Subject: A folding spraying quadcopter for our dealers

Hello,

We make field sprayers and sell them through farm dealers. Their customers ask for something that can treat wet ground, terraces and small plots where a tractor can't go. Please design a folding spraying quadcopter that carries 20 litres (20.3 kg of spray). We plan on 2,000 a year.

It travels in a pickup or van, so folded it must fit within 1,350 x 700 x 1,000 mm. One person opens and folds it without tools or loose parts. Ready to fly but without liquid, it should weigh no more than 35 kg.

With a full load it must hover for six minutes and land with 30% of its charge left. Total thrust must be at least 1.8 times the take-off weight, for gusts and climbs. It should spray at least 4 L/min. It has to follow the ground, warn of obstacles ahead and behind, and send the pilot a live picture.

Flights are short, so the turnaround matters. One person must be able to refill and restore the charge without tools, and nothing lifted for that may exceed 25 kg. Filling is often by can or hose, so we want an opening at least 75 mm across.

Expect crop chemicals, dust, air at up to 40 °C and a hose-down every evening: IP65, please.

We have a metal shop and assembly benches, but no composites shop. Laminated parts can only come in as stock shapes that we cut and drill.

Regards,
Product manager, field sprayers

---

## Thrust and minutes

At a design mass of 31.8 kg, take-off mass is 52.1 kg and each rotor lifts 52.1 x 9.81 / 4 = 128 N in hover. The thrust target asks 230 N of each.

Hover power falls as rotors grow. I take 914 mm rotors and a 14-cell, 22 Ah pack. Hover draws about 147 A, so 70% of the charge lasts 22 x 0.7 / 147 h = 6.3 minutes. Rotors of 760 mm would need 914 / 760 = 1.2 times the power and last 5.2 minutes, which misses the target.

The motors drive the rotors directly. At 3,100 rpm I estimate 4.8 N m. A 20 mm stator, rated for 4.5 N m, would run about 7% over its continuous rating in hover with a full tank. The stator is therefore 25 mm high, for 4.5 x 25 / 20 = 5.6 N m, and the motor is bought to a rating of 5.5 N m at 40 °C, about 15% over my estimate. The four longer motors add 0.7 kg and cost about 0.1 minute of hover. Thrust and torque rise with speed squared, so 4,400 rpm gives about 260 N and 9.7 N m, against a 10 N m peak rating. At 100 rpm/V that peak takes 105 A, and the controller is rated at 120 A. Two 6001 bearings carry the shaft; 260 N is small against their static rating of about 2.4 kN.

## Arms that fold past each other

Open, the front and rear rotor axes stand 1,060 mm apart, which leaves 146 mm between the discs. That takes arms of 737 mm from pivot to rotor. Folded straight down from the front pivots, 589 mm above ground, they would reach 148 mm below it. Raising the body by that much would take the 868 mm height past 1,000 mm. Folded end to end along the body, two arms would have to share the 420 mm between their pivots.

So the arms swing sideways about upright bolts and lie one above the other, the rear pair 55 mm higher. The 40 mm tubes pass with 15 mm between them. A TPU clip with a 33 mm mouth snaps round each stowed tube.

The price is an opening order. A hanging rear nozzle would strike the front tube, so the nozzles hinge. The rear ones swing up first, then the front arms and blades open, then the rear.

## Locking an arm without play

Peak thrust bends an arm by 260 N x 0.737 m = 192 N m at its pivot. If the 40 mm pivot bush took this alone, 0.1 mm of wear would show as 1.8 mm at the rotor. Instead, the tube swings into a threaded aluminium half shell. A nylon sleeve slides 104 mm along the tube, the last 3.5 turns on an M50 x 3 thread, and an 8° cone closes the shell on the tube. The sleeve never leaves the arm.

The tubes are bought carbon fibre, 40 x 37 mm, cut and drilled. At the root the stress is 260 x 725 / 1,683 mm³ = 112 MPa. Aluminium of the same size would weigh 0.37 kg instead of 0.21 kg.

## Metal from arm to arm

A moulded body could hold the sockets, but nylon under steady bending creeps and the screws would loosen. Each pair of sockets therefore sits between the flanges of a 3 mm aluminium channel on fitted M6 bolts. The channels are bolted to two 20 x 60 mm box members that run along the body. The glass-filled nylon housings enclose both ends of this frame, and sleeves in their floors keep the leg joints metal to metal.

The legs, skids and braces are 22 x 1.5 mm aluminium tube in moulded tees, with foam on the skids.

## Liquid in the middle, battery behind

A tank 150 mm ahead of the rotors' centre would add about 14 N to each front rotor when full, and take those motors to 4.8 x 142 / 128 = 5.3 N m, nearly all of their continuous rating. The tank therefore hangs through the middle of the frame, with the battery behind it and the pumps and most of the electronics in front.

Both lift straight out. The full tank weighs 22 kg and the battery 7.9 kg. Weight alone seats the tank, and a sprung latch holds the battery. The tank is rotationally moulded HDPE with an 88 mm mouth.

Two 4 L/min diaphragm pumps feed a flow meter and eight 110-015 fan tips, two under each arm. At 3 bar the tips pass 8 x 0.59 = 4.7 L/min.

## Blades that fold

Each blade turns on a bronze bush. An estimated 0.09 kg centred 0.173 m out pulls about 3.3 kN at 4,400 rpm. A 12 mm stainless sleeve, let into the hub and a strap above, carries that in double shear: 3,300 / (2 x 60 mm²) = 28 MPa. The bolt inside only clamps. The blade's nylon eye is the weaker part: it bears an estimated 50 MPa at that speed, and its fatigue strength when damp and at 40 °C isn't shown.

## Processes for 2,000 aircraft

Housings, covers and blades are injection moulded; housings and covers get draft and even walls. Arm eyes, motor bases, stator carriers and leg brackets come four to an aircraft, and their hollow shapes suit die casting; holes and bearing seats are machined afterwards. Hinge sockets and clamps can start from one constant section, so they are sawn from extruded profile and then machined. The radar plates, battery tray and channels are laser-cut and bent from 5052 sheet, with plain bends and no drawn shapes.

## Wires, hoses and sensing

Two AWG6 feeds run from the battery socket to a front and a rear power board, and each board supplies two arms. Power leads and a 6 mm spray hose bend round each hinge and run inside the tube, out of reach of the blades.

Radars look ahead, behind and down, and a camera sits under the nose. The flight controller's 0.19 kg tray stands on four gel mounts of 1.5 N/mm. Its vertical mode is √(6,000 / 0.19) / 2π = 28 Hz, below the rotors' 40 Hz in hover with an empty tank and 52 Hz with a full one. At 40 Hz, about √2 times that mode, the mounts don't yet reduce vibration, so the controller's readings must be checked there and softer mounts fitted if they are disturbed. Solid rubber mounts are no substitute.

## Assembly and service

The side members slide into the front housing and the rear housing closes over them. Tray, pumps and landing gear follow from below, then cross members and electronics from above, with the sockets slid in through the side walls. Arms are built on the bench with motor and nozzles, and bolted in at their pivots. Motor order is checked before the blades go on. The hood and rear cover unscrew for access to the boards. In the field, the suction hoses unplug from self-sealing couplings before the tank is lifted.

## Check against the brief

- **Volume, 2,000 a year:** met by the processes chosen. Laminate is bought as tube.
- **Payload, 20 L:** the thrust and hover figures below include its 20.3 kg; the tank's usable volume is to be measured.
- **Folded size:** met, 1,192 x 623 x 868 mm within 1,350 x 700 x 1,000 mm.
- **Mass, 35 kg:** met at the 31.8 kg design mass, which is a sum of the pieces, wire and hose; to be weighed.
- **Six minutes with 30% left:** 6.3 minutes by calculation, but not shown for 40 °C. Air is then 8% thinner than at 15 °C and hover takes about 4.3% more power, which leaves 6.3 / 1.043 = 6.0 minutes, or 5.9 if the pumps draw their full 2.3 A throughout; to be worked out again (step 1) and tested.
- **Thrust, 1.8 times:** 1,040 / 511 = 2.0 by calculation; to be tested. At 1.8 times the hover thrust the pack gives about 147 x 1.8^1.5 = 355 A, and the greatest mass that still hovers six minutes takes 355 x 6.3 / 6 = 373 A. Six contacts of 100 A, three to a pole, would carry only 300 A. The battery socket therefore has eight, and both the socket and the battery with its switch and protection board are bought for 400 A. At 400 A each AWG6 feed carries 200 A and warms by just over 1 °C a second, and the AWG12 leads in the arms by about 5 °C, so it is for short bursts only. The flight controller must be programmed to limit total throttle to what draws 400 A on a test stand, which leaves 1.8 x (400 / 355)^(2/3) = 1.95 times.
- **Spray, 4 L/min:** 4.7 L/min at 3 bar by calculation; to be tested with the hoses.
- **Opening and folding:** no tools or loose parts, met. Ease for one person is to be tested.
- **Turnaround:** no tools, heaviest lift 22 kg against 25 kg, met.
- **Filling opening:** met, 88 mm against 75 mm.
- **Ground following, obstacle warning, picture:** fitted; to be tested in flight.
- **IP65 and chemicals:** gaskets, grommets and sealant are in place; to be tested.
- **40 °C:** to be tested. This is the weakest point, because a full tank holds the motors at 4.8 / 5.5 = 87% of their continuous rating, and the 4.8 N m is my estimate. The rotor bell fans air through the stator, and the load falls as the tank empties.

Other risks stay open. Losing one of four rotors loses the aircraft, so the flight controller must keep it within a set boundary, whose distance from people is still to be worked out. Hard yaw twists the frame, and the housings and landing gear share that load; how much reaches the nylon and its screws is still to be worked out. There is no stop button apart from the battery's own switch: the pilot disarms by radio, and lifting out the battery isolates the aircraft. If the radio fails, the flight controller must land the aircraft and stop its rotors by itself, so that nobody reaches past them for the switch.

The boundary is a need that the design still misses, and the model below doesn't have it: how far the aircraft can travel after it loses a rotor at its greatest height and speed has to be worked out. Release waits for three steps:

1. Weigh the aircraft and work out its hover time again, at 40 °C with the pumps running. Under six minutes, the pack must grow or the mass fall.
2. Work out the boundary's distance from people, program the flight controller with it, the throttle limit and the landing on radio loss, and try it over empty ground.
3. Work out the blade eye's fatigue life and the frame's twist in hard yaw; thicken the eye or brace the frame if either falls short.

design.py (build123d, millimetres) builds the pieces and their assembly, and ends with product, the parts list, where each made piece names the folder of its shop programs. Its other words: bodies: what moves as one, the first standing still; joins: how the copies of a body hold; joints: a tree, each at 0 in the pose drawn; stops: copies that meet at the end of a range; order: each copy with the way it comes from, and how far; show: about six seconds of the product at work; slings: cloth or cord fast to two bodies; bends: pressed aside as the other moves; carries: the load of its use; yearly: how many are made in a year; spec: the ratings, loads, sizes and flows of such a product; drives: what moves each axis; tools: tool points with their payload; balances: it walks, flies, swims or balances; harnesses: wires and cables with their ends, holds and runs, cut to length. Part 1 of 4:

FILE: design.py
"""Folding 20-litre crop-spraying quadcopter, standing folded. The nose points to -x; the origin lies between the skids."""

from functools import cache
from math import asin, copysign, cos, radians, sin, sqrt, tan

from build123d import *


BOTH = (-1, 1)
DRAFT = 1.0
WALL = 3.0
COVER_WALL = 2.5
GASKET, GASKET_GAP, GASKET_W = 4.4, 3.2, 3.3  # closed-cell foam: free, squeezed and width
CLEARANCE = {3: 3.4, 4: 4.5, 5: 5.5, 6: 6.4, 8: 8.2}
TAP_DRILL = {3: 2.5, 4: 3.3, 5: 4.2, 6: 5, 8: 6.8}
INSERT_D, SHORT_INSERT = 4, 4
CLINCH = {5: (6.4, 8.7, 2), 6: (8.7, 11, 4)}  # a clinch nut's shank, body and height

# Landing gear
GEAR_D, GEAR_WALL = 22, 1.5
SKID_L, SKID_Y = 786, 286.5
FOAM_D, FOAM_BORE, FOAM_L = 46, GEAR_D + 0.05, 195
LEG_X, LEG_SPLAY, LEG_L = 125, 15, 519
BRACE_UP, LEG_BOLT_UP = 178, 497  # along the leg, from the skid's axis
BRACE_Z = FOAM_D / 2 + BRACE_UP * cos(radians(LEG_SPLAY))
BRACE_L = 451
TEE_D, TEE_L, TEE_BRANCH, TEE_SLIT = 28, 41, 39, 0.6
TEE_EAR, TEE_EAR_H, TEE_BOSS_H = (16.7, 30), 4.5, 14.5
BRACKET_L, BRACKET_FLANGE, BRACKET_SCREW_X, BRACKET_PAD = 60, 7, 18, 16.05

# Body
FLOOR_Z = 548
BAY_X = 97  # the housings end here
MEMBER_W, MEMBER_H, MEMBER_WALL, MEMBER_Y = 20, 60, 3, 134
MEMBER_X, MEMBER_BEVEL, MEMBER_PORT, MEMBER_PORT_X = (-153, 242), 10, 36, 217  # its ends, and the hole by which leads leave it at the rear
MEMBER_Z = FLOOR_Z + WALL + MEMBER_H / 2
MEMBER_TOP = MEMBER_Z + MEMBER_H / 2
FRAME_SCREW_X = {end: [end * LEG_X + s * BRACKET_SCREW_X for s in BOTH] for end in BOTH}
CROSS_T, CROSS_R, CROSS_REACH, FITTED_M6 = 3, 3, 31, 6.05
CROSS_WEB = {-1: (30, 135), 1: (37, 134)}  # its back from the fold pivots, and its half length
CROSS_FLANGE = {-1: 21, 1: 15}  # between the sockets
CROSS_GUSSET = 9  # degrees at which the front flanges narrow toward the side members
LINK_X, LINK_D, LINK_EDGE = -143, 8, 10  # the screw between the front cross member and a side member
NUT_BAR_W, NUT_BAR_T, SPLICE_NOSE = 13.4, 6, 3
PACKER_T, ROOT_PACKER_X = 4, (181, 243)
FLOOR_SLEEVE, PACKER = (CLEARANCE[6], 12, WALL), (CLEARANCE[LINK_D], 18, PACKER_T)
FRONT_RIM = [(-357, 0, 703.4), (-325, 114, 686), (-198, 152, 617), (-BAY_X, 152, 617), (-BAY_X, 0, 617)]
FRONT_PARTING = [(-452, 755), (-198, 617), (0, 617)]
HOOD_NOSE, HOOD_RIDGE, HOOD_SHOULDER = (-357, 0, 713), (-174, 0, 765), (-166, 94, 744)
HOOD_SCREWS = [(-329, 57, 692), (-248, 120, 660)]  # the top of each boss
HOOD_SCREWS += [(-111, 56, 634)]  # in front of the tank
HOOD_WELL = (-LEG_X, 137)
REAR_Y, REAR_RIM_Z, REAR_LOW_Z = 154, 674, 660
REAR_RIM = [(BAY_X, 0), (BAY_X, REAR_Y), (262, REAR_Y), (301, 73), (327, 60), (339, 0)]
REAR_PARTING = [(0, REAR_LOW_Z), (134, REAR_LOW_Z), (148, REAR_RIM_Z), (452, REAR_RIM_Z)]
BATTERY_BAY_X, BATTERY_BAY_Y = 191, 118
TAIL_SCREW = (315, 46, 680)
DECK_Z, DECK_SCREW = 682, (225, 92)
TAIL_PANEL = [(319.5, 0), (315, 30), (325, 36), (333, 0)]
RIDGE_SCREW = (BAY_X - 0.2, 136, REAR_LOW_Z - 6)  # through a tab behind the tank
COVER_RIBS = {-1: [(-342, 27, 0), (-286, 122, -90), (-110, 149, -90), (-100, 100, 180)], 1: [(165, 151, -90), (280, 110, 180)]}  # place and heading
BAY_PLAY, BAY_LEAD, BAY_RIB_H, BAY_RIB_X, BAY_RIB_Y = 0.4, 12, 40, (132, 156), 85  # ribs that locate the battery
EAR_FACE, EAR_HALF_H, EAR_DRAFT = -11, 30, 0.6  # in the hinge socket's frame
TIE_POSTS = {-1: [(-196, 96, 625), (-166, 104, 625), (-132, 76, 612)], 1: [(236, 102, 608), (215, 85, 608)]}  # their tops
REAR_RIB_X, REAR_RIB_Y = 258, 22
BREATHERS, BREATHER_D = {-1: (-262, -96), 1: (212, 104)}, 12
GUIDE_X, GUIDE_SCREW_Z, GUIDE_PLAY = 78, 12, 1.2

# Arms: x runs along the tube from the pivot, which stands on its +y side
ARM_D, ARM_BORE, ARM_TUBE_L, ARM_TUBE_FROM = 40, 37, 750, 12
ARM_Y, ARM_L, FOLD = 232, 737, 114
ARM_Z = {-1: 589, 1: 644}  # front, rear
PIVOT_X = {-1: -205, 1: 215}
PIVOT_OFF, PIVOT_D, BUSH_D, EYE_D = 22, 8, 11, 18
BUSH = (PIVOT_D + 0.08, BUSH_D + 0.04, ARM_D - 0.02)  # bore, outside, length
EYE_SPIGOT_L = 36
EYE_H = ARM_D - 0.4  # collar and pivot boss, as cast and coated, swing clear between the socket's cheeks
EYE_PINS = (22, 31)
SOCKET_W, SOCKET_H = 64, 52
SOCKET_CORE, SOCKET_SLOT, SOCKET_CHEEKS, SOCKET_SEAT = 39.2, ARM_D + 0.06, -17, -2  # the slot as extruded and as machined, and where the cuts begin
SOCKET_ROOT = -87  # it passes the housing's wall
SOCKET_SHOULDER, SOCKET_END = 14, 63
SOCKET_LIP, LIP_R = 8, 5  # the half shell ends this far past the tube's axis, and runs into the cheeks on a radius
EAR_SCREWS = [(-28, -26), (-28, 24)]
ROOT_BOLTS = [(-79.5, -26), (-63.5, -26), (-79, 13)]  # the last two stand over the side member
ROOT_SPACER = (CLEARANCE[6], 10, SOCKET_CORE - 0.04)
GROMMET_X, GROMMET_BORES = (-73, -61), {"arm": (-7, -5, 9.6), "hose": (-7, 7, 6), "coax": (4, 8, 2.4)}  # y, z and diameter
LOCK_THREAD, LOCK_PITCH, LOCK_MINOR, LOCK_THREAD_X, SHELL_D = 50, 3, 46.75, (35, 47), 51
LOCK_CONE_D, LOCK_CONE_X, LOCK_CONE = 46, 54, 8  # the cone's large end and half angle
SLEEVE_D, SLEEVE_L, SLEEVE_AT = 58, 61, 122
SLEEVE_HOME = SOCKET_SHOULDER + 4  # the cones meet while the mouth is still clear of the shoulder
SLEEVE_THREAD, SLEEVE_RELIEF, LOCK_TURNS = (21, 31), 5, 3.5
CLIP_X = {-1: -119, 1: 121}
CLIP_MOUTH, CLIP_JAW, CLIP_SHORE = 33, 8, "64D"  # the jaws let go at 50 to 115 N, as the friction varies
CLIP_REACH, CLIP_RISE, CLIP_W, CLIP_FOOT, CLIP_SCREW_X = 79.5, 48, 20, 4.6, 14

# Propulsion: the origin lies on the tube's axis, under the rotor
BASE_X, BASE_W, BASE_Z = (-78, 47), 52, (20.2, 41)
SADDLE_FROM, SADDLE_R, CLAMP_SLIT = -40, 23.5, 1.0
CLAMP_SCREWS = [(x, y) for x in (-26, 20) for y in (-27, 27)]
CLAMP_FLANGE, CLAMP_FOOT_X, CLAMP_FOOT_Z, TUBE_LOCK_X = 4, (-32, 26), -28, -3
CLAMP_NOTCHES, CLAMP_NOTCH_D = [(x, y) for x in (-17, 11) for y in (-26.5, 26.5)], 16
SADDLE_HOLES, SADDLE_HOLE_Z, SADDLE_HOLE = (-13, 7), 7, 3
DRAIN_X = 36  # under the lamp pocket
LID_SCREWS = [(-73, -21), (-73, 21)]
LID_GASKET, LAND_D, LAND_H, CLAMP_BOSS_D, LID_BOSS_D = 1, 6.2, 0.8, 10, 8.6  # the lid seats on a land round each screw
LID_TOP = BASE_Z[1] + WALL
CARRIER_BOSS_H, PHASE_X, PHASE_Y, CABLE_BUSH_X = 5.8, -36, 10.5, 10
INLET_R, INLET_Y = 48, 34.5  # air comes in and water runs out beside the box
MOTOR_D, MOTOR_Z = 104, (47, 92)
STATOR_D, STATOR_BORE, STATOR_Z = 96, 36, (53, 78)
SHAFT_D, BEARING_D, BEARING_W, BEARING_Z = 12, 28, 8, (46, 71)  # 6001
CIRCLIP_T, CIRCLIP_GROOVE_D, CIRCLIP_GROOVE_W = 1.2, 29.4, 1.3  # DIN 472 28 x 1.2
BEARING_SEAT = BEARING_D - 0.02
SPACER_L = BEARING_Z[1] - BEARING_Z[0] - BEARING_W
BEARING_TOP = BEARING_Z[1] + BEARING_W
BELL_SEAT_D, BELL_SEAT_Z, BELL_VENTS = 100, 85, 12
BELL_FLOOR_Z, VENT_R, VENT_W, VENT_TOP = 82.5, 29, 16, 89
BELL_UNDERSIDE = [(8, BEARING_TOP), (8, BELL_FLOOR_Z), (BELL_SEAT_D / 2 - 0.02, BELL_FLOOR_Z), (BELL_SEAT_D / 2 - 0.02, BELL_SEAT_Z), (MOTOR_D / 2, BELL_SEAT_Z)]
INNER_SPACER, OUTER_SPACER, SHAFT_CAP = (SHAFT_D + 0.1, 15.8), (BEARING_D - 3, BEARING_D - 0.1), (CLEARANCE[5], 16.5, 2)
SHAFT_HEAD_D = 18
HUB_PCD, HUB_PLATE, HUB_H, HUB_BOSS_D = 31, 6, 13, 22
HUB_SCREWS = [(i * HUB_PCD / sqrt(8), j * HUB_PCD / sqrt(8)) for i in BOTH for j in BOTH]
BLADE_PIVOT, BLADE_L, BLADE_ROOT_D, BLADE_ROOT_H, BLADE_TOE = 37, 420, 26, 16, 3.3
ROOT_POINT, ROOT_RIB, ROOT_WEB, ROOT_RELIEF = 52, 3, 4.2, 2.4  # the pointed boss that leads from the eye into the foil
BLADE_WASHER, WAVE_WASHER, WAVE_GAP, BLADE_CAMBER = (12.2, 22, 1), (12.4, 21), 0.7, 0.12
BLADE_PIN_D, BLADE_PIN_SEAT, BLADE_EYE = 12, 2, 15  # a sleeve, let into hub and strap, bears the blade's 3.3 kN in double shear
BLADE_BUSH = (BLADE_PIN_D + 0.04, BLADE_EYE + 0.04, BLADE_ROOT_H - 0.4)
HUB_TOP = MOTOR_Z[1] + HUB_H
BLADE_Z = HUB_TOP + WAVE_GAP + BLADE_WASHER[2] + BLADE_ROOT_H / 2
STRAP_W, STRAP_T = 20, 5
STRAP_Z = BLADE_Z + BLADE_ROOT_H / 2 + BLADE_WASHER[2]
BLADE_SLEEVE = (CLEARANCE[8], BLADE_PIN_D - 0.02, STRAP_Z - HUB_TOP + 2 * BLADE_PIN_SEAT)
# station, leading edge, trailing edge, thickness, pitch angle, droop
BLADE_ROWS = [
    (7.5, 10.4, -10.4, ROOT_WEB, 0, 0), (28, 14, -14, 5, 5, 0), (50, 17, -22, 5, 15, -0.6), (78, 24, -34, 4.4, 20, -1.2),
    (110, 28, -41, 4.3, 19, -1.2), (150, 27, -37, 4.2, 17, -1.2), (200, 25, -29, 4, 15, -1.2), (260, 21, -23, 3.6, 13, -1.2),
    (320, 17, -20, 3, 11, -1.5), (375, 13, -15, 2.5, 10, -2.5), (BLADE_L, 7, -9, 2, 9, -4),
]
BLADE_NECK = {7.5: 0.3, 28: 0.3, 50: 0.6}  # under 1 a section is squarer
LENS_D, LENS_L, LAMP_BOARD_D, LAMP_SEAT = 48, 21, 34, 6

# Nozzles: the origin lies on the hinge at the top of the stem
NOZZLE_AT, NOZZLE_HINGE, NOZZLE_SLANT, NOZZLE_STOP_Y = 633, (-44, -10), 3.8, -34.8
NOZZLE_CLAMP_L, NOZZLE_GAP, NOZZLE_SLIT, CHEEK, NOZZLE_LUG_Z, NOZZLE_SCREW_X = 44, 33.4, 2, 4, 29, 13
DISC_SPRING = (4.2, 12, 0.7)  # as fitted; the pair holds 1.2 N m
HOLDER_W = NOZZLE_GAP - 2 * DISC_SPRING[2]
CLAMP_FLUTES, FLUTE_D, FLUTE_DEPTH, FLUTE_ARC = (-10, 10), 6, 0.6, 52
STEM_D, STEM_BORE, STEM_Z = 16, 8, (-122, -46)
SPIGOT_D, SPIGOT_L, STEM_SEAL, SEAL_GROOVE = 15, 7, (12, 1.5), (12.5, 2)  # the O-ring is squeezed by a sixth
STEM_SEAL_Z = STEM_Z[0] - SPIGOT_L / 2
STEM_KEYS, STEM_PAD, STEM_KEY_HOLE = {-1: -57.5, 1: -115.5}, 12.2, (3.1, 2)  # a screw's tip holds and aims the stem in holder and fork: side and height
PORT_Z, FORK_HUB_D, FORK_RING_D = -136, 24, 24.4
NOZZLE_X, NOZZLE_NECK, FORK_END_Z = 99, 16, (-208, -198)
FORK_BACK = [(8, -151), (40, -163), (70, -183), (NOZZLE_X, -201)]
FORK_BELLY = [(14, -168), (40, -177), (66, -194), (86, FORK_END_Z[0]), (170, FORK_END_Z[0])]
HOSE_TEE_Y, HOSE_TEE_ARM = -21, 13
NOZZLE_PORT_Z, VALVE_Z = -181, -230
NOZZLE_SEAT_Z, NOZZLE_THREAD = -264, 18
COLLET_D, COLLET_SHANK = 10, 10.08
NOZZLE_NUT = (22, 4)  # across flats, and height
STUD_D, STUD_PITCH, STUD_L = 10, 1, 7  # the hose fittings' thread
FLAT_SEAL, FLAT_SEAL_GAP = 2.0, 1.6  # free and squeezed
BRANCH_HOSE, HOSE_HOLE = 6, 14

# Tank
TANK_WALL = 3.0
FOOT_X, FOOT_Y, FOOT_CHAMFER, FOOT_Z = 85, 122, 25, 295
SUMP_SLOPE = 2
SUMP = FOOT_Y * tan(radians(SUMP_SLOPE))
TANK_FOOT_H = 32
CAP_TOP, CAP_TILT, CAP_D, CAP_H = (-117, 0, 847), 20, 116, 30
NECK_D, NECK_DROP, MOUTH_D = 102, 5, 88  # the neck's mouth lies this far under the cap's top
NECK_PITCH, THREAD_H, THREAD_CREST, THREAD_FLANK = 6, 2.5, 1.8, 15  # trapezoidal
THREAD_PLAY, THREAD_LAG = 0.6, 0.35  # radial and axial; the flanks overlap 1.9 mm
THREAD_START, THREAD_TURNS, CAP_WALL, CAP_RELIEF = -26, 2.4, 3.4, 6
CAP_BORE, CAP_ROOT = NECK_D / 2 + THREAD_PLAY, NECK_D / 2 + THREAD_H + THREAD_PLAY
TETHER_DROP, TETHER_LOOP = 33, 74
TETHER_GROOVE_D, TETHER_GROOVE_W = 22, 2.5  # under the head of the cap's boss
OUTLET_Z, OUTLET_HOLE, OUTLET_FLANGE, OUTLET_L = FOOT_Z - 3, 36, (50, 4), 11  # the flat of the sump, and its boss
COUPLING_D, COUPLING_PITCH, COUPLING_STUB = 26.44, 1.814, 12  # G3/4
COUPLING_H, COUPLING_Y, VENT_D = 20, 16, 4  # it ends 4 mm over the soles of the feet
FILLER_SEAL = (MOUTH_D, 2 * CAP_BORE - 0.3, 2)

# Battery, boards and sensors
BATTERY, BATTERY_X, BATTERY_Z = (88, 233, 291), 144, 456
DOCK_X, DOCK_Z, DOCK_TOP, DOCK_SCREW_Y = 216, 650, 704, 68
DOCK_BODY, DOCK_GAP, DOCK_SEAL = (39, 109), 1.5, 1.9  # gap to cover and battery; the seal's free thickness
DOCK_CUPS, DOCK_CUP_L = {-1: 32, 1: 0}, 4  # where the front and the rear feed leave the socket
BATTERY_BLADES, CONTACT_W, CONTACT_T, CONTACT_ROOT, CONTACT_L = (-44, -32, -20, -8, 8, 20, 32, 44), 20, 3, 6, 18  # the latch's tongue passes between the middle two
BATTERY_NOSE, BATTERY_SEAM = 18, 36  # under the pack's top
LATCH_X, LATCH_W, LATCH_LEDGE, LATCH_HOOK, LATCH_TRAVEL = 16, 20, 8, 3.5, 4  # its face from the socket's middle, and the ledge over the nose's underside
LATCH_TONGUE = (-6, 9, 36, 44)  # its inner end, width, underside and top
SHEET, SHEET_R = 2, 2
BATTERY_TRAY = (95.5, BATTERY_Z - SHEET / 2, 189.5)  # front wall, floor and back wall
STRAP_WIDTH, DIVIDER_TOP, HANGER_X, HANGER_Z, TRAY_LIP, TRAY_LIP_Y = 130, 655, 85, 520, 214, 36
TRAY_WINDOWS = [(-45, 45, 475, 520), (-84, -10, 560, 638), (10, 84, 560, 638)]
BOARD_T = 1.6
POWER_BOARD, POWER_HOLES, POWER_Z = (64, 110), (54, 100), FLOOR_Z + 15
FEED_PADS, FEED_HOLE, LUG_T = [(23, 9), (23, -9)], CLINCH[5][0], 0.8
POWER_X = {-1: -172, 1: 252}
CONTROLLER, CONTROLLER_HOLES = (70, 90), (60, 80)
TRAY, TRAY_X, TRAY_Z, TRAY_HOLES = (76, 194), -262, 636, (32, 104)
DAMPER_H, STANDOFF_H = 10, 6
PUMP_AT, PUMP_FOOT, PUMP_HOLES, PUMP_PORT, PUMP_PAD = (-204, 92), (62, 74), (50, 62), -24, 2
METER_X, METER_Y, METER_PORT = -209, 26, -26
CAMERA_X, CAMERA_SCREW_Y = -288, 22
PUMP_SCREWS = [place for side in BOTH for place in [(PUMP_AT[0] + i * PUMP_HOLES[0] / 2, side * PUMP_AT[1] + j * PUMP_HOLES[1] / 2) for i in BOTH for j in BOTH]]
METER_SCREWS = [(METER_X + s * 16, 0) for s in BOTH]
CAMERA_SCREWS = [(CAMERA_X, s * CAMERA_SCREW_Y) for s in BOTH]
UNDER_SCREWS = PUMP_SCREWS + METER_SCREWS + CAMERA_SCREWS
FLOOR_HOLE = 20
FRONT_FLOOR_HOLES = [(-120, -29), (-120, 29), (-120, -90), (-120, 90), (-262, 0)]
REAR_FLOOR_HOLE = (214, -106)
MAST_H, MAST_FOOT, MAST_FOOT_W, MAST_SCREWS, COAX_HOLE = 36, 4.4, 16, 50, 7
ANTENNA_AT, ANTENNA_TOP = (-28, -1), 731  # in the hinge socket's frame
RADAR_TILT, RADAR_SCREWS, BRACE_CLAMP_L, RADAR_PLATE_W = 12, (26, 32), 38, 72

# Cut threads are drawn plain, and small edge breaks are left to the tumbler.


def slope(degrees):
    return tan(radians(degrees))


def grid(pitch, centre=(0, 0)):
    return [(centre[0] + i * pitch[0] / 2, centre[1] + j * pitch[1] / 2) for i in BOTH for j in BOTH]


def outline(points, radius=0):
    """A polygon with rounded corners."""
    with BuildSketch() as sketch:
        twice_area = sum(a[0] * b[1] - a[1] * b[0] for a, b in zip(points, [*points[1:], points[0]]))
        Polygon(*(points if twice_area > 0 else points[::-1]), align=None)
        if radius:
            fillet(sketch.vertices(), radius)
    return sketch.sketch


def oblong(x0, x1, y0, y1, radius=0):
    return outline([(x0, y0), (x1, y0), (x1, y1), (x0, y1)], radius)


def prism(sketch, start, end, plane=Plane.XY, taper=0, mode=Mode.ADD):
    """Extrudes a sketch between two heights over a plane; with taper it narrows toward the end."""
    way = plane.z_dir * (1 if end > start else -1)
    for face in (plane.offset(start) * sketch).faces():
        extrude(face if face.normal_at().dot(way) > 0 else -face, abs(end - start), taper=taper, mode=mode)


def turned(profile, at=(0, 0, 0), along=(0, 0, 1), mode=Mode.ADD):
    """Revolves a profile of (radius, height) about an axis."""
    plane = Plane(at, z_dir=along)
    revolve(plane.location * (Plane.XZ * outline(profile)), Axis(at, along), mode=mode)


def boss(at, d, length, along=(0, 0, 1), taper=0, mode=Mode.ADD):
    """A cylinder from a point; with taper a cone that narrows as it goes."""
    turned([(0, 0), (d / 2, 0), (d / 2 - length * slope(taper), length), (0, length)], at, along, mode)


def hole(at, d, depth, along=(0, 0, -1), taper=0):
    boss(at, d, depth, along, taper, Mode.SUBTRACT)


def drilled(at, d, depth, along=(0, 0, -1)):
    """A blind hole that ends in the drill's point."""
    turned([(0, 0), (d / 2, 0), (d / 2, depth), (0, depth + 0.3 * d)], at, along, Mode.SUBTRACT)


def leaning(a, b, degrees):
    """A wall through two corners of an outline that runs from nose to tail on the +y side; it leans inward as it rises."""
    a, b = Vector(a), Vector(b)
    inward = Vector(b.Y - a.Y, a.X - b.X, 0).normalized()
    return a, b, a + Vector(0, 0, 100) + inward * 100 * slope(degrees)


def walls(corners, leans):
    return [leaning(a, b, lean) for a, b, lean in zip(corners, corners[1:], leans)]


def level(z):
    return (0, 0, z), (1, 0, z), (0, 1, z)


def faceted(facets, inside, inset=0, radius=0, symmetric=True):
    """The convex body round a point whose facets pass through three corners each."""
    with BuildPart() as body:
        with Locations(inside):
            Box(900, 900, 900)
        for corners in facets:
            for side in BOTH if symmetric else (1,):
                a, b, c = (Vector(x, side * y, z) for x, y, z in corners)
                normal = (b - a).cross(c - a).normalized()
                normal *= 1 if normal.dot(a - Vector(inside)) > 0 else -1
                if side > 0 or abs(normal.Y) > 1e-6:
                    split(bisect_by=Plane(a - normal * (radius or inset), z_dir=normal), keep=Keep.BOTTOM)
        if radius:
            offset(amount=radius - inset, kind=Kind.ARC)
    return body.part


def other_side(shape):
    return shape.mirror(Plane.XZ)


def below(parting, lift=0):
    """All that lies under a housing's rim."""
    with BuildPart() as body:
        line = [(x, z + lift) for x, z in parting]
        prism(outline([*line, (line[-1][0], 400), (line[0][0], 400)]), -330, 330, Plane.XZ)
    return body.part


class Arm:
    """The frames of one arm. end: -1 front, 1 rear; side: -1 left, 1 right."""

    def __init__(self, number, end, side):
        self.number, self.end, self.side, self.hand = number, end, side, end * side
        self.name = f"{'front' if end < 0 else 'rear'} {'left' if side < 0 else 'right'}"
        self.upright = Pos(PIVOT_X[end], side * ARM_Y, ARM_Z[end]) * Rot(0, 0, 90 + 90 * end)
        flip = Rot(90 - 90 * self.hand, 0, 0)
        self.tube = self.upright * flip
        self.pivot = self.upright * Pos(0, self.hand * PIVOT_OFF)
        self.opened = self.pivot * Rot(0, 0, -self.hand * FOLD) * Pos(0, -self.hand * PIVOT_OFF)
        self.socket = self.opened * flip
        self.motor = self.upright * Pos(ARM_L, 0)
        self.lamp = self.motor * Pos(BASE_X[1], 0) * Rot(0, 90, 0)
        self.blades = [self.motor * Pos(0, s * BLADE_PIVOT, BLADE_Z) * Rot(0, 0, 180 + s * BLADE_TOE) for s in BOTH]
        self.collar = self.upright * Pos(NOZZLE_AT, 0) * Rot(0, 0, 90 - 90 * self.hand)
        self.stem = self.collar * Pos(0, *NOZZLE_HINGE) * Rot(-NOZZLE_SLANT, 0, 0)
        self.tee = self.stem * Pos(0, HOSE_TEE_Y, PORT_Z)
        self.nozzles = [self.stem * Rot(0, 0, turn) * Pos(NOZZLE_X, 0) for turn in (0, 180)]
        outward = Rot(0, 0, 90 - 90 * side)
        self.clip = Pos(CLIP_X[-end], side * ARM_Y, ARM_Z[end]) * outward * Rot(-DRAFT, 0, 0) * Rot(0, 90 - 90 * end, 0)
        self.leg = Pos(end * LEG_X, side * SKID_Y, FOAM_D / 2) * outward * Rot(LEG_SPLAY, 0, 0)
        self.bracket = self.leg * Pos(0, 0, LEG_REACH)

    def on_ear(self, x, y, z):
        return self.opened * Pos(x, self.hand * y, z)


LEG_REACH = (FLOOR_Z - FOAM_D / 2) / cos(radians(LEG_SPLAY))
ARMS = [Arm(1, -1, -1), Arm(2, -1, 1), Arm(3, 1, -1), Arm(4, 1, 1)]
FRONT_ARMS, REAR_ARMS = ARMS[:2], ARMS[2:]
CAP = Pos(CAP_TOP) * Rot(0, -CAP_TILT, 0)


# ---------------------------------------------------------------- body


@cache
def front_tub(inset=0):
    return faceted([*walls(FRONT_RIM, (-15, -DRAFT, -DRAFT, -DRAFT)), level(FLOOR_Z), level(740)], (-200, 0, 600), inset)


@cache
def rear_tub(inset=0):
    """A U round the battery bay, with a pointed tail."""
    rim = [(x, y, REAR_RIM_Z) for x, y in REAR_RIM]
    ends = [level(FLOOR_Z), level(700)]
    bay = [(0, 0), (0, BATTERY_BAY_Y), (BATTERY_BAY_X, BATTERY_BAY_Y), (BATTERY_BAY_X, 0)]
    tail_wall = leaning(rim[4], rim[5], -17)
    with BuildPart() as tub:
        add(faceted([*walls(rim, (-DRAFT, -DRAFT, -10)), tail_wall, *ends], (200, 0, 600), inset))
        tail = [leaning((250, 0, 600), (250, 9, 600), 0), leaning(rim[3], rim[4], -12), tail_wall]
        add(faceted([*tail, *ends], (280, 0, 650), inset))
        bay_walls = walls([(x, y, REAR_RIM_Z) for x, y in bay], (DRAFT,) * 3)
        add(faceted([*bay_walls, level(500), level(750)], (100, 0, 600), -inset), mode=Mode.SUBTRACT)
    return tub.part


def ear_facets(arm, lean):
    """The four walls of the ear that holds an arm's hinge socket, on the +y side."""
    corners = [(-70, -65.5), (EAR_FACE, -38), (EAR_FACE, 37), (-92, 60)]
    corners = [arm.on_ear(x, y, EAR_HALF_H).position for x, y in corners][:: -arm.end]
    return walls([*corners, corners[0]], (lean,) * 4)


@cache
def ear(end):
    """A closed box on the housing's wall; its pocket is drawn off sideways."""
    arm = ARMS[2 + end]

    def sloping(z, degrees):
        """A face that passes z at the screws and falls toward the arm."""
        return [arm.on_ear(x, y, z + (ANTENNA_AT[0] - x) * slope(degrees)).position for x, y in ((0, 0), (0, 9), (-50, 0))]

    def upright(x, y, degrees):
        return leaning(arm.on_ear(x, y, 0).position, arm.on_ear(x + 50, y + 50 * slope(degrees), 0).position, 0)

    middle = arm.on_ear(-30, 0, 0).position
    outside = [*ear_facets(arm, -DRAFT), sloping(EAR_HALF_H, EAR_DRAFT if end < 0 else 0), level(ARM_Z[end] - EAR_HALF_H)]
    outside.append(leaning(*((PIVOT_X[end] - end * 57.5, y, ARM_Z[end]) for y in (0, 9)[::end]), -EAR_DRAFT))
    roof = [(x, 150 + y, ARM_Z[end] + SOCKET_H / 2 + 0.05 + y * slope(EAR_DRAFT)) for x, y in ((0, 0), (9, 0), (0, 50))]
    pocket = [roof, sloping(-SOCKET_H / 2 - 0.9, EAR_DRAFT), upright(-72, 33, FOLD - 89), upright(EAR_FACE, -35, FOLD - 91)]
    with BuildPart() as box:
        add(faceted(outside, middle, symmetric=False))
        add(faceted(pocket, middle, symmetric=False), mode=Mode.SUBTRACT)
        tip = Vector(PIVOT_X[end], 177, ARM_Z[end])
        add(faceted([*pocket[:2], leaning(tip, tip + (9, 0, 0), 0), upright(0, 0, FOLD - 90)], tip + (-end * 30, 9, 0), symmetric=False), mode=Mode.SUBTRACT)
        gusset = outline([(PIVOT_X[end] - end * x, y) for x, y in ((42.2, 173.4), (41.8, 140), (55.2, 140), (55.2, 158.2))], 1.2)
        prism(gusset, ARM_Z[end] - EAR_HALF_H, ARM_Z[end] + EAR_HALF_H - WALL, taper=EAR_DRAFT, mode=Mode.SUBTRACT)  # cored from underneath
        add(front_tub() if end < 0 else rear_tub(), mode=Mode.SUBTRACT)
    return box.part


def socket_window(end, side):
    """Where a hinge socket passes the wall."""
    across = (PIVOT_X[end] + end * x for x in (-39.2, 30.6 if end < 0 else 34.6))
    with BuildPart() as window:
        prism(oblong(*across, ARM_Z[end] - SOCKET_H / 2 - 0.35, ARM_Z[end] + SOCKET_H / 2 + 0.05), -side * 134, -side * 155, Plane.XZ)
    return window.part


def tower(x, y, top, hole_d, within):
    """A tall screw boss, cored from underneath."""
    height = top - FLOOR_Z
    with BuildPart() as column:
        for z in (FLOOR_Z, top):
            with BuildSketch(Pos(x, y, z)):
                RegularPolygon(5 + (top - z) * slope(2), 8, major_radius=False, rotation=22.5)
        loft(ruled=True)
        add(within, mode=Mode.INTERSECT)
    add(column.part)
    hole((x, y, top - 12), 5.5, height, taper=-2)
    hole((x, y, top), hole_d, 9)


def floor_boss(x, y):
    """A blind boss for a tapping screw from underneath."""
    boss((x, y, FLOOR_Z + 1), 8, 10.3, taper=DRAFT)
    hole((x, y, FLOOR_Z), 2.8, 9.5, (0, 0, 1))


def housing_details(end):
    """What both housings have: ears, board bosses, tie posts, and the openings for members, sockets, sleeves and breather."""
    add([ear(end), other_side(ear(end))])
    for x, y in grid(POWER_HOLES, (POWER_X[end], 0)):
        boss((x, y, POWER_Z), 8, 13, (0, 0, -1), -DRAFT)
        hole((x, y, POWER_Z), INSERT_D, 12)
    hole((*BREATHERS[end], FLOOR_Z + WALL), BREATHER_D, WALL)
    for side in BOTH:
        for x, y, top in TIE_POSTS[end]:
            loft([Pos(x, side * y, FLOOR_Z + 1) * oblong(-2, 2, -4, 4, 1), Pos(x, side * y, top) * oblong(-1.2, 1.2, -3.2, 3.2, 1)])
        y0, y1 = side * MEMBER_Y - MEMBER_W / 2 - 0.2, side * MEMBER_Y + MEMBER_W / 2 + 0.2
        prism(oblong(y0, y1, FLOOR_Z + WALL, MEMBER_TOP + 0.3), end * 90, -end * MEMBER_X[0], Plane.YZ, mode=Mode.SUBTRACT)
        add(socket_window(end, side), mode=Mode.SUBTRACT)
        for x in FRAME_SCREW_X[end]:
            hole((x, side * MEMBER_Y, FLOOR_Z + WALL), FLOOR_SLEEVE[1] - 0.08, WALL)


def housing_holes(end):
    """The holes that are drilled after moulding: place, direction, diameter, depth."""
    holes = []
    for arm in ARMS:
        if arm.end == end:
            holes += [(arm.on_ear(x, y, EAR_HALF_H + 0.1).position, (0, 0, -1), CLEARANCE[4], 8) for x, y in EAR_SCREWS]
            holes += [((RIDGE_SCREW[0], arm.side * RIDGE_SCREW[1], RIDGE_SCREW[2]), (1, 0, 0), INSERT_D, 8)] * (end > 0)
            holes += [(arm.on_ear(*ANTENNA_AT, EAR_HALF_H + 0.1).position, (0, 0, -1), COAX_HOLE, 8)] * (end < 0)
        else:
            holes += [((arm.clip * Pos(s * CLIP_SCREW_X, 0.3 - CLIP_REACH, -CLIP_RISE)).position, -Plane(arm.clip).y_dir, CLEARANCE[3], 7) for s in BOTH]
    return holes


def with_holes(blank, holes):
    with BuildPart() as part:
        add(blank)
        for place, along, d, depth in holes:
            hole(place, d, depth, along)
    return part.part


def floor_rib(a, b, height, within, root=2.2, crest=1.6):
    with BuildPart() as rib:
        along = Vector(*b, 0) - Vector(*a, 0)
        section = outline([(0, -root / 2), (0, root / 2), (height, crest / 2), (height, -crest / 2)])
        prism(section, 0, along.length, Plane((*a, FLOOR_Z + 2), x_dir=(0, 0, 1), z_dir=along))
        add(within, mode=Mode.INTERSECT)
    add(rib.part)


def front_moulding():
    with BuildPart() as part:
        add(front_tub())
        add(front_tub(WALL), mode=Mode.SUBTRACT)
        add(below(FRONT_PARTING), mode=Mode.INTERSECT)
        within = front_tub(WALL / 2)
        for a, b in [((-158, -120), (-158, 120)), ((-243, -150), (-243, 150)), ((-320, -72), (-90, -72)), ((-320, 72), (-90, 72))]:
            floor_rib(a, b, 6, within)
        with BuildPart():  # a buttress on the back wall
            foot, top = Pos(0, 0, FLOOR_Z + 2), Pos(0, 0, MEMBER_TOP + 5.5)
            loft([foot * Pos(-BAY_X, 0) * oblong(-20, 0, -1.5, 1.5), top * Pos(-BAY_X, 0) * oblong(-7, 0, -0.8, 0.8)])
            add(within, mode=Mode.INTERSECT)
        for x, y, z in HOOD_SCREWS:
            for side in BOTH:
                tower(x, side * y, z, INSERT_D, within)
        for x, y in grid(TRAY_HOLES, (TRAY_X, 0)):
            tower(x, y, TRAY_Z - DAMPER_H, INSERT_D, within)
        for x, y in UNDER_SCREWS:
            floor_boss(x, y)
        for x, y in FRONT_FLOOR_HOLES:
            hole((x, y, FLOOR_Z + WALL), FLOOR_HOLE, WALL)
        housing_details(-1)
    return part.part


def bay_ribs():
    """Each rib of the battery bay: the frame of its crest at the rim, with x toward the battery; its width; how far its lead-in falls back."""
    x, y = BATTERY[0] / 2 + BAY_PLAY, BATTERY[1] / 2 + BAY_PLAY
    ribs = []
    for s in BOTH:
        ribs += [(Pos(along, s * y, top) * Rot(0, 0, -90 * s), WALL, BATTERY_BAY_Y - y) for along, top in zip(BAY_RIB_X, (REAR_LOW_Z, REAR_RIM_Z))]
        ribs.append((Pos(BATTERY_X + x, s * BAY_RIB_Y, REAR_RIM_Z) * Rot(0, 0, 180), WALL, BATTERY_BAY_X - BATTERY_X - x))
        ribs.append((Pos(BATTERY_X - x, s * (BATTERY_BAY_Y - 6), REAR_LOW_Z), 16, 3.2))
    return ribs


def bay_rib(width, lead):
    back = -lead - 1.2
    with BuildPart() as rib:
        loft([Pos(-depth * slope(0.6), 0, -BAY_LEAD - depth) * oblong(back - depth * slope(0.6) * (1 if width == WALL else -2), 0, -half, half)
            for depth, half in ((-BAY_LEAD, width / 2), (BAY_RIB_H, width / 2 - (BAY_RIB_H + BAY_LEAD) * slope(0.6)))])
        prism(outline([(0, -BAY_LEAD), (2, -BAY_LEAD), (2, 0), (-lead, 0)]), -width, width, Plane.XZ, mode=Mode.SUBTRACT)
    return rib.part


def rear_moulding():
    with BuildPart() as part:
        add(rear_tub())
        add(rear_tub(WALL), mode=Mode.SUBTRACT)
        add(below(REAR_PARTING), mode=Mode.INTERSECT)
        within = rear_tub(WALL / 2)
        floor_rib((REAR_RIB_X, -REAR_Y), (REAR_RIB_X, REAR_Y), 6, within)
        for side in BOTH:
            floor_rib((180, side * REAR_RIB_Y), (340, side * REAR_RIB_Y), 6, within)
            tower(TAIL_SCREW[0], side * TAIL_SCREW[1], TAIL_SCREW[2], INSERT_D, within)
            floor_boss(TRAY_LIP - 8, side * TRAY_LIP_Y)
            tower(DOCK_X, side * DOCK_SCREW_Y, DOCK_Z, INSERT_D, within)
            pad = Pos(BAY_X, side * RIDGE_SCREW[1])  # for the ridge screw's insert
            loft([pad * Pos(0, 0, MEMBER_TOP) * oblong(2, 5.2, -5.6, 5.6), pad * Pos(0, 0, REAR_LOW_Z) * oblong(2, 4.6, -5, 5)])
        add([place * bay_rib(width, lead) for place, width, lead in bay_ribs()])
        hole((*REAR_FLOOR_HOLE, FLOOR_Z + WALL), FLOOR_HOLE, WALL)
        housing_details(1)
    return part.part


def make_front_housing():
    return with_holes(front_moulding(), housing_holes(-1))


def make_rear_housing():
    return with_holes(rear_moulding(), housing_holes(1))


def gasket(tub, parting):
    """A self-adhesive foam seal on a housing's rim; about 150 N squeeze it."""
    with BuildPart() as band:
        add(tub())
        add(tub(GASKET_W), mode=Mode.SUBTRACT)
        add(below(parting), mode=Mode.INTERSECT)
    rim = [face for face in band.faces() if face.normal_at().Z > 0.6 and face.center().Z > FLOOR_Z + 20]
    with BuildPart() as part:
        for face in rim:
            extrude(face, GASKET, dir=(0, 0, 1))
    return part.part


def make_hood_gasket():
    return gasket(front_tub, FRONT_PARTING)


def make_rear_gasket():
    return gasket(rear_tub, REAR_PARTING)


@cache
def hood_body(inset=0):
    corner, widest, heel = ((x, y, z + 7) for x, y, z in FRONT_RIM[1:4])
    facets = [
        (HOOD_NOSE, HOOD_RIDGE, HOOD_SHOULDER),
        (corner, HOOD_SHOULDER, widest),
        (HOOD_SHOULDER, widest, heel),
        (HOOD_RIDGE, HOOD_SHOULDER, heel),
    ]
    return faceted([*walls(FRONT_RIM, (3,) * 4), *facets, level(590)], (-220, 0, 680), inset)


def screw_well(x, y, z, within):
    """A sunk seat for an M3 head, with its underside at z."""
    with BuildPart() as cup:
        boss((x, y, z), 11.5, 70, taper=-2)
        add(within, mode=Mode.INTERSECT)
    add(cup.part)
    hole((x, y, z + 2), 7.5, 90, (0, 0, 1), -2)
    hole((x, y, z + 2), CLEARANCE[3], 2)


def cover_ribs(end, within, tub, parting):
    """Ribs that reach down inside the housing's rim, and keep the cover's edge on the gasket."""
    with BuildPart() as ribs:
        for x, y, heading in COVER_RIBS[end]:
            for side in BOTH:
                place = Pos(x, side * y) * Rot(0, 0, side * heading)
                rim = next(z0 + (z1 - z0) * (x - x0) / (x1 - x0) for (x0, z0), (x1, z1) in zip(parting, parting[1:]) if x0 <= x < x1)
                loft([place * Pos(0, 0, rim - 4) * oblong(-12, 6, -0.6, 0.6), place * Pos(0, 0, rim + 40) * oblong(-12, 10, -1.1, 1.1)])
        add(within, mode=Mode.INTERSECT)
        with BuildPart(mode=Mode.SUBTRACT):
            add(below(parting, GASKET_GAP))
            add(tub, mode=Mode.SUBTRACT)
    add(ribs.part)


def make_hood():
    with BuildPart() as part:
        add(hood_body())
        add(hood_body(COVER_WALL), mode=Mode.SUBTRACT)
        add(below(FRONT_PARTING, GASKET_GAP), mode=Mode.SUBTRACT)
        cover_ribs(-1, hood_body(COVER_WALL / 2), front_tub(WALL + 0.4), FRONT_PARTING)
        for x, y, z in [*HOOD_SCREWS, (*HOOD_WELL, MEMBER_TOP)]:
            for side in BOTH:
                screw_well(x, side * y, z, hood_body(COVER_WALL / 2))
    return part.part


@cache
def rear_cover_body(inset=0):
    """Two ridges beside the battery, which turn inward to a hump over the tail; a low deck lies between them."""
    rim = [(x, y, REAR_RIM_Z) for x, y in REAR_RIM]
    end_wall, side_wall, slant_wall, neck_wall, tail_wall = walls(rim, (2,) * 5)
    bay_wall = leaning((9, BATTERY_BAY_Y, REAR_RIM_Z), (0, BATTERY_BAY_Y, REAR_RIM_Z), 2)
    ridge = [
        side_wall, slant_wall, level(640),
        ((BAY_X, 118, 684), (BAY_X, 140, 682), (252, 140, 699)),
        ((BAY_X, 140, 682), (252, 140, 699), (BAY_X, REAR_Y, 673)),
        ((252, 140, 699), (288, 66, 710), (262, REAR_Y, 682)),
    ]
    inner_slant = leaning((244, 55, 700), (220, 118, 700), 3)
    hump = [
        neck_wall, tail_wall, level(640), level(722),
        leaning((243, 0, 690), (243, 9, 690), 8), leaning((0, 50, 722), (9, 50, 722), 35),
        ((316, 0, 722), (308, 46, 722), (339, 0, 684)), ((308, 46, 722), (290, 55, 722), (327, 60, 684)),
        leaning((0, 80, 680), (9, 80, 680), 2),
    ]
    deck = walls([(x, y, REAR_RIM_Z) for x, y in [(BATTERY_BAY_X, 0), (BATTERY_BAY_X, 130), (262, 130), (262, 0)]], (2,) * 3)
    with BuildPart() as body:
        for half in (
            faceted([*ridge, end_wall, bay_wall], (180, 135, 665), inset, symmetric=False),
            faceted([*ridge, inner_slant, leaning((9, 45, 700), (0, 45, 700), 2)], (260, 100, 680), inset, symmetric=False),
        ):
            add([half, other_side(half)])
        add(faceted(hump, (280, 0, 690), inset))
        add(faceted([*deck, level(640), level(DECK_Z)], (220, 0, 660), inset))
    return body.part


def dock_outline(wider=0):
    x, y = (size / 2 + wider for size in DOCK_BODY)
    return oblong(-x, x, -y, y, 4 + wider)


def make_socket_seal():
    """A collar between the battery socket and the rear cover; its flange lies on the deck."""
    with BuildPart() as part:
        prism(dock_outline(DOCK_GAP + 2), 0, 1.5, taper=2)
        prism(dock_outline(DOCK_GAP + 0.2), 0, -3, taper=DRAFT)
        prism(dock_outline(DOCK_GAP + 0.2 - DOCK_SEAL), -3, 1.5, taper=0.6, mode=Mode.SUBTRACT)
    return part.part


def rear_cover_moulding():
    arm, seat = ARMS[3], REAR_RIM_Z + GASKET_GAP
    lid = faceted([*ear_facets(arm, 25), level(seat), level(seat + COVER_WALL)], arm.on_ear(-30, 0, EAR_HALF_H + GASKET_GAP + 1).position, symmetric=False)
    flange = ARM_Z[1] + SOCKET_H / 2 + CROSS_T
    with BuildPart() as part:
        add(rear_cover_body())
        add([lid, other_side(lid)])
        add(rear_cover_body(COVER_WALL), mode=Mode.SUBTRACT)
        add(below(REAR_PARTING, GASKET_GAP), mode=Mode.SUBTRACT)
        prism(Pos(DOCK_X, 0) * dock_outline(DOCK_GAP), DECK_Z - 4, DECK_Z + 1, mode=Mode.SUBTRACT)
        cover_ribs(1, rear_cover_body(COVER_WALL / 2), rear_tub(WALL + 0.4), REAR_PARTING)
        with BuildPart(mode=Mode.SUBTRACT):
            prism(outline([*TAIL_PANEL, *((x, -y) for x, y in TAIL_PANEL[2:0:-1])], 2), 722, 685, taper=DRAFT)
            add(rear_cover_body(0.8), mode=Mode.SUBTRACT)
        for arm in REAR_ARMS:
            screw_well(TAIL_SCREW[0], arm.side * TAIL_SCREW[1], TAIL_SCREW[2], rear_cover_body(COVER_WALL / 2))
            for x, y in EAR_SCREWS:
                boss(arm.on_ear(x, y, EAR_HALF_H).position, 9, GASKET_GAP + 1)
                hole(arm.on_ear(x, y, EAR_HALF_H + 6).position, CLEARANCE[4], 7)
            boss((DECK_SCREW[0], arm.side * DECK_SCREW[1], flange), 7, DECK_Z - flange - 1, taper=-DRAFT)
            hole((DECK_SCREW[0], arm.side * DECK_SCREW[1], DECK_Z), CLEARANCE[3], DECK_Z - flange, taper=-0.6)
            tab = Pos(RIDGE_SCREW[0], arm.side * RIDGE_SCREW[1])
            loft([tab * Pos(0, 0, RIDGE_SCREW[2] - 6) * oblong(-COVER_WALL, 0, -8, 8), tab * Pos(0, 0, REAR_RIM_Z - 4) * oblong(0.3 - COVER_WALL, 0.3, -7.5, 7.5)])
    return part.part


RIDGE_HOLES = [((RIDGE_SCREW[0] - COVER_WALL, side * RIDGE_SCREW[1], RIDGE_SCREW[2]), (1, 0, 0), CLEARANCE[3], 5) for side in BOTH]


def make_rear_cover():
    return with_holes(rear_cover_moulding(), RIDGE_HOLES)


def root_bolts(end):
    """Where the bolts of the right arm's socket stand."""
    return [tuple(ARMS[2 + end].on_ear(x, y, 0).position)[:2] for x, y in ROOT_BOLTS]


def member_holes(side):
    """Each hole of a side member, from its middle line: place, direction, diameter, depth. The 3 mm holes are tapped."""
    top, inner = MEMBER_H / 2, -side * MEMBER_W / 2
    holes = [((x, 0, -top), (0, 0, 1), CLEARANCE[6], 6) for end in BOTH for x in FRAME_SCREW_X[end]]
    holes += [((LINK_X, 0, top), (0, 0, -1), CLEARANCE[LINK_D], 6)]
    holes += [((x, side * (y - MEMBER_Y), top), (0, 0, -1), CLEARANCE[6], 6) for x, y in root_bolts(1)[1:]]
    holes += [((HOOD_WELL[0], side * (HOOD_WELL[1] - MEMBER_Y), top), (0, 0, -1), 3, 5), ((HANGER_X, 0, -top), (0, 0, 1), 3, 5)]
    holes += [((end * GUIDE_X, inner, s * GUIDE_SCREW_Z), (0, side, 0), 3, 5) for end in BOTH for s in BOTH]
    return [*holes, ((MEMBER_PORT_X, inner, 0), (0, side, 0), MEMBER_PORT, 5)]


def side_member(side):
    front, rear = MEMBER_X
    with BuildSketch() as section:
        Rectangle(MEMBER_W, MEMBER_H)
        Rectangle(MEMBER_W - 2 * MEMBER_WALL, MEMBER_H - 2 * MEMBER_WALL, mode=Mode.SUBTRACT)
    with BuildPart() as part:
        prism(section.sketch, front, rear + MEMBER_H, Plane.YZ)
        split(bisect_by=Plane((rear, 0, 0), z_dir=(-1, 0, slope(MEMBER_BEVEL))))
    return with_holes(part.part, member_holes(side))


def make_left_side_member():
    return side_member(-1)


def make_right_side_member():
    return side_member(1)


def cross_flange(end, upper):
    """The flat of a cross member's flange, without its holes; x runs from the fold pivots away from the tank."""
    back, half = CROSS_WEB[end]
    bend, edge = back - CROSS_T - CROSS_R, back - CROSS_FLANGE[end]
    if end < 0:
        reach = PIVOT_X[end] - LINK_X - LINK_EDGE if upper else -CROSS_REACH
        points = [(bend - 1, half), (bend - 1, 138), (0, 144), (reach, 144), (reach, 112 + (1 - reach) * slope(CROSS_GUSSET)), (1, 112), (edge, 90)]
    else:
        points = [(bend - 1, half), (bend - 1, 145), (-CROSS_REACH, 145), (-CROSS_REACH, 127), (-20, 124), (4, 112), (4, 87), (16, 74), (edge, 56)]
    return outline([(bend, -half), (bend, half), *points, *((x, -y) for x, y in points[::-1])])


def cross_holes(end):
    """Place, direction, diameter and depth. The first bolt of each socket has a clinch nut; the 3 mm holes are tapped."""
    top, holes = SOCKET_H / 2 + CROSS_T, []
    extra, d = ((LINK_X, MEMBER_Y), CLEARANCE[LINK_D]) if end < 0 else (DECK_SCREW, 3)
    for side in BOTH:
        for k, (x, y) in enumerate(root_bolts(end)):
            holes += [((end * (x - PIVOT_X[end]), side * y, s * top), (0, 0, -s), CLINCH[6][0] if k == 0 and s < 0 else FITTED_M6, 7) for s in BOTH]
        holes.append(((end * (extra[0] - PIVOT_X[end]), side * extra[1], top), (0, 0, -1), d, 6))
    return holes

def cross_member(end):
    """A channel whose flanges take both hinge sockets between them."""
    (back, half), inside = CROSS_WEB[end], SOCKET_H / 2
    with BuildSketch() as web:
        add(oblong(-back, back, -inside - CROSS_T, inside + CROSS_T, CROSS_R + CROSS_T))
        add(oblong(-back, back - CROSS_T, -inside, inside, CROSS_R), mode=Mode.SUBTRACT)
        split(bisect_by=Plane.YZ.offset(back - CROSS_T - CROSS_R))
    with BuildPart() as part:
        prism(web.sketch, -half, half, Plane.XZ)
        for s in BOTH:
            prism(cross_flange(end, s > 0), s * inside, s * (inside + CROSS_T))
    return with_holes(part.part, cross_holes(end))


def make_front_cross_member():
    return cross_member(-1)


def make_rear_cross_member():
    return cross_member(1)


# The tapped bars lie in the side members; y counts outward from a member's middle line
LEG_BAR_HOLES = [(x, 0) for x in FRAME_SCREW_X[1]]
ROOT_BAR_HOLES = [(x, y - MEMBER_Y) for x, y in root_bolts(1)[:0:-1]]
SPLICE_BAR_HOLES = [*((x, y - MEMBER_Y) for x, y in root_bolts(-1)[1:]), *((x, 0) for x in FRAME_SCREW_X[-1])]


def bar_outline(holes, nose=0):
    """nose: how far one corner is cut back to clear the housing's wall."""
    x0, x1, half = holes[0][0] - 7, holes[-1][0] + 7, NUT_BAR_W / 2
    return outline([(x0, -half), (x1, -half), (x1, half), *[(x0 + 3 * nose, half)] * (nose > 0), (x0, half - nose)], 2)


def nut_bar(holes, nose=0):
    with BuildPart() as part:
        prism(bar_outline(holes, nose), -NUT_BAR_T / 2, NUT_BAR_T / 2)
        for x, y in holes:
            hole((x, y, NUT_BAR_T / 2), 6, NUT_BAR_T)
    return part.part


def make_splice_bar():
    """It ties a front socket to the lower wall of the side member."""
    return nut_bar(SPLICE_BAR_HOLES, SPLICE_NOSE)


def make_root_nut_bar():
    return nut_bar(ROOT_BAR_HOLES)


def make_leg_nut_bar():
    return nut_bar(LEG_BAR_HOLES)


def make_floor_sleeve():
    return plain_bush(*FLOOR_SLEEVE)


def make_packer():
    return ring(*PACKER)


def make_root_packer():
    """It seats the rear cross member on both upright walls of a side member"""
    with BuildPart() as part:
        prism(oblong(*ROOT_PACKER_X, -MEMBER_W / 2, MEMBER_W / 2), -PACKER_T / 2, PACKER_T / 2)
        for x, y in ROOT_BAR_HOLES:
            hole((x, y, PACKER_T / 2), CLEARANCE[6], PACKER_T)
    return part.part


def make_tank_guide():
    """Two upright fins, ramped at both ends, lead a corner of the tank; z points away from the side member."""
    crest = GUIDE_X + MEMBER_Y - MEMBER_W / 2 - (FOOT_X + FOOT_Y - FOOT_CHAMFER) - GUIDE_PLAY * sqrt(2)  # at x = 0
    faces = [level(1), ((0, 0, crest), (0, 9, crest), (9, 0, crest + 9)), ((0, 10, crest), (0, 27, crest - 8), (9, 10, crest + 9)), leaning((0, 27, 0), (9, 27, 0), 2)]
    with BuildPart() as part:
        prism(oblong(-10, 11, -28, 28, 3), 0, WALL, taper=2)
        for x in (-5.5, 7):
            flanks = [((x + s * 1.6, 0, 0), (x + s * 1.6, 9, 0), (x + s * 1.2, 0, 30)) for s in BOTH]
            add(faceted([*faces, *flanks], (x, 0, 5)))
        add(faceted([level(1), ((0, 0, crest - 3), (0, 9, crest - 3), (9, 0, crest + 6)), ((0, 1.3, 0), (9, 1.3, 0), (0, 0.9, 30)),
            *(leaning((x, 0, 0), (x, 9, 0), 0) for x in (-5.5, 7))], (0, 0, 5)))
        for s in BOTH:
            hole((0, s * GUIDE_SCREW_Z, WALL), CLEARANCE[3], WALL)
    return part.part


def bent_strip(line, width):
    """Sheet metal along a centre line in the XZ plane."""
    with BuildSketch() as section:
        with BuildLine():
            FilletPolyline(*line, radius=SHEET_R + SHEET / 2)
        trace(line_width=SHEET)
    prism(section.sketch, -width / 2, width / 2, Plane.XZ)


def make_battery_tray():
    """A strap under the battery; its front wall parts the battery from the tank."""
    under_member = FLOOR_Z + WALL
    wall, floor, back = BATTERY_TRAY
    with BuildPart() as part:
        bent_strip([(wall, DIVIDER_TOP), (wall, floor), (back, floor), (back, FLOOR_Z - SHEET / 2), (TRAY_LIP, FLOOR_Z - SHEET / 2)], STRAP_WIDTH)
        prism(oblong(-102, 102, HANGER_Z, DIVIDER_TOP), wall - SHEET / 2, wall + SHEET / 2, Plane.YZ)
        with BuildPart():
            bent_strip([(wall, HANGER_Z), (wall, under_member - SHEET / 2), (HANGER_X - 7, under_member - SHEET / 2)], 2 * MEMBER_Y + MEMBER_W)
            prism(oblong(-106, 106, under_member - 8, under_member + 1), 60, 100, Plane.YZ, mode=Mode.SUBTRACT)
        for window in TRAY_WINDOWS:
            prism(oblong(*window, 8), wall - SHEET, wall + SHEET, Plane.YZ, mode=Mode.SUBTRACT)
        for side in BOTH:
            hole((HANGER_X, side * MEMBER_Y, under_member), 3.6, SHEET)
            hole((TRAY_LIP - 8, side * TRAY_LIP_Y, FLOOR_Z), 4, SHEET)
    return part.part


# ---------------------------------------------------------------- tank


def blend(body, inset):
    """Inside the tank, the melt rounds the edges where the last feature meets the rest."""
    if inset:
        fillet(body.edges(Select.NEW), inset + 0.2)


def thread_turn(inner, outer, play=0, turns=1):
    """Right-handed turns of the filler's thread between two radii, from z = 0."""
    halves = [(r, THREAD_CREST / 2 + play + (NECK_D / 2 + THREAD_H - r) * slope(THREAD_FLANK)) for r in (inner, outer)]
    with BuildPart(mode=Mode.PRIVATE) as rib:
        with BuildLine() as path:
            Helix(NECK_PITCH, turns * NECK_PITCH, NECK_D / 2)
        sweep(Plane.XZ * outline([*halves, *((r, -z) for r, z in halves[::-1])]), path.line, is_frenet=True)
    return rib.part


@cache
def tank_body(inset=0):
    """A narrow foot through the frame, and a faceted shoulder with neck and handle above it."""
    x, y, c = FOOT_X, FOOT_Y, FOOT_CHAMFER
    plan = [(-x - 3, 0), (-x, y - c), (c - x, y), (x - c, y), (x, y - c), (x + 3, 0)]
    sump = (0, 0, FOOT_Z - SUMP), (9, 0, FOOT_Z - SUMP), (0, y, FOOT_Z)
    foot = [*walls([(*corner, 400) for corner in plan], (0,) * 5), sump, level(OUTLET_Z), level(645)]
    flank = (-90, 155, 651), (78, 148, 660), (-155, 92, 751)
    shoulder = [
        flank, (flank[0], flank[1], (-90, 154, 611)),
        ((-171, 0, 766), (-163, 94, 745), (-93, 152, 625)),
        leaning((91, 124, 620), (93.5, 0, 620), 0),
        leaning((76, 150, 660), (91, 124, 660), 0),
        ((-166, 0, 770), (-157, 92, 751), (-30, 72, 783)), ((-30, 0, 799), (-30, 72, 783), (90, 0, 791)),
        ((0, 124, MEMBER_TOP), (9, 124, MEMBER_TOP), (0, 0, MEMBER_TOP - 2.4)),
    ]
    scoop = [
        ((0, 0, 770), (9, 0, 770), (0, 76, 767)), level(815), leaning((0, 130, 780), (9, 130, 780), 0),
        ((-8, 76, 767), (-30, 72, 785), (-3, 0, 770)), ((71, 76, 767), (86, 76, 786), (67, 0, 770)),
    ]
    side = Plane(flank[0], x_dir=Vector(flank[1]) - Vector(flank[0]), z_dir=(Vector(flank[2]) - Vector(flank[0])).cross(Vector(flank[1]) - Vector(flank[0])))
    with BuildPart() as panel:
        with BuildSketch(mode=Mode.PRIVATE) as field:
            add(outline([(15, -17), (230, -17), (230, -190), (168, -190), (-30, -114)]))
            offset(amount=inset * slope(11), kind=Kind.INTERSECTION)
        prism(field.sketch, 1 - inset, -5 - inset, side, 68)
    with BuildPart() as body:
        add(faceted(shoulder, (0, 0, 700), inset, 7))
        add(faceted(scoop, (30, 0, 790), -inset), mode=Mode.SUBTRACT)
        add([panel.part, other_side(panel.part)], mode=Mode.SUBTRACT)
        add(faceted(foot, (0, 0, 450), inset, 7))
        blend(body, inset)
        neck, mouth = NECK_D / 2 - inset, -NECK_DROP - inset
        turned([(0, mouth), (neck - 1.5, mouth), (neck, mouth - 1.5), (neck, -34 - inset / 3), (neck + 5, -40 - inset / 3), (neck + 5, -100), (0, -100)],
            CAP_TOP, Plane(CAP).z_dir)
        blend(body, inset)
        with BuildLine(Plane.XZ) as handle:
            FilletPolyline((-21, 760), (-22, 836), (73, 830), (62, 755), radius=15)
        for t, up in ((0, 1), (1, -1)):
            boss(handle.line @ t, 37 - 2 * inset, 54, handle.line % t * up, 9)
            blend(body, inset)
        with BuildSketch(Plane(handle.line @ 0, x_dir=Vector(0, 1, 0).cross(handle.line % 0), z_dir=handle.line % 0)):
            RectangleRounded(23 - 2 * inset, 26 - 2 * inset, 7.5 - inset)
        sweep(path=handle.line)
    return body.part


def tank_moulding():
    with BuildPart() as part:
        add(tank_body())
        add(CAP * Pos(0, 0, THREAD_START) * thread_turn(NECK_D / 2 - 1, NECK_D / 2 + THREAD_H, turns=THREAD_TURNS))
    return part.part


def make_tank():
    with BuildPart() as part:
        add(tank_moulding())
        add(tank_body(TANK_WALL), mode=Mode.SUBTRACT)
        hole((0, 0, OUTLET_Z), OUTLET_HOLE, 5, (0, 0, 1))
        hole(CAP_TOP, MOUTH_D, 10, -Plane(CAP).z_dir)
    return part.part


def make_tank_foot():
    """A hollow pad under a corner, on which the tank stands when it is out."""
    with BuildPart() as part:
        prism(oblong(-18, 18, -4.5, 4.5, 3.5), 0, -TANK_FOOT_H, taper=DRAFT)
        prism(oblong(-15.5, 15.5, -2.2, 2.2, 1.2), 0, COVER_WALL - TANK_FOOT_H, taper=DRAFT, mode=Mode.SUBTRACT)
    return part.part
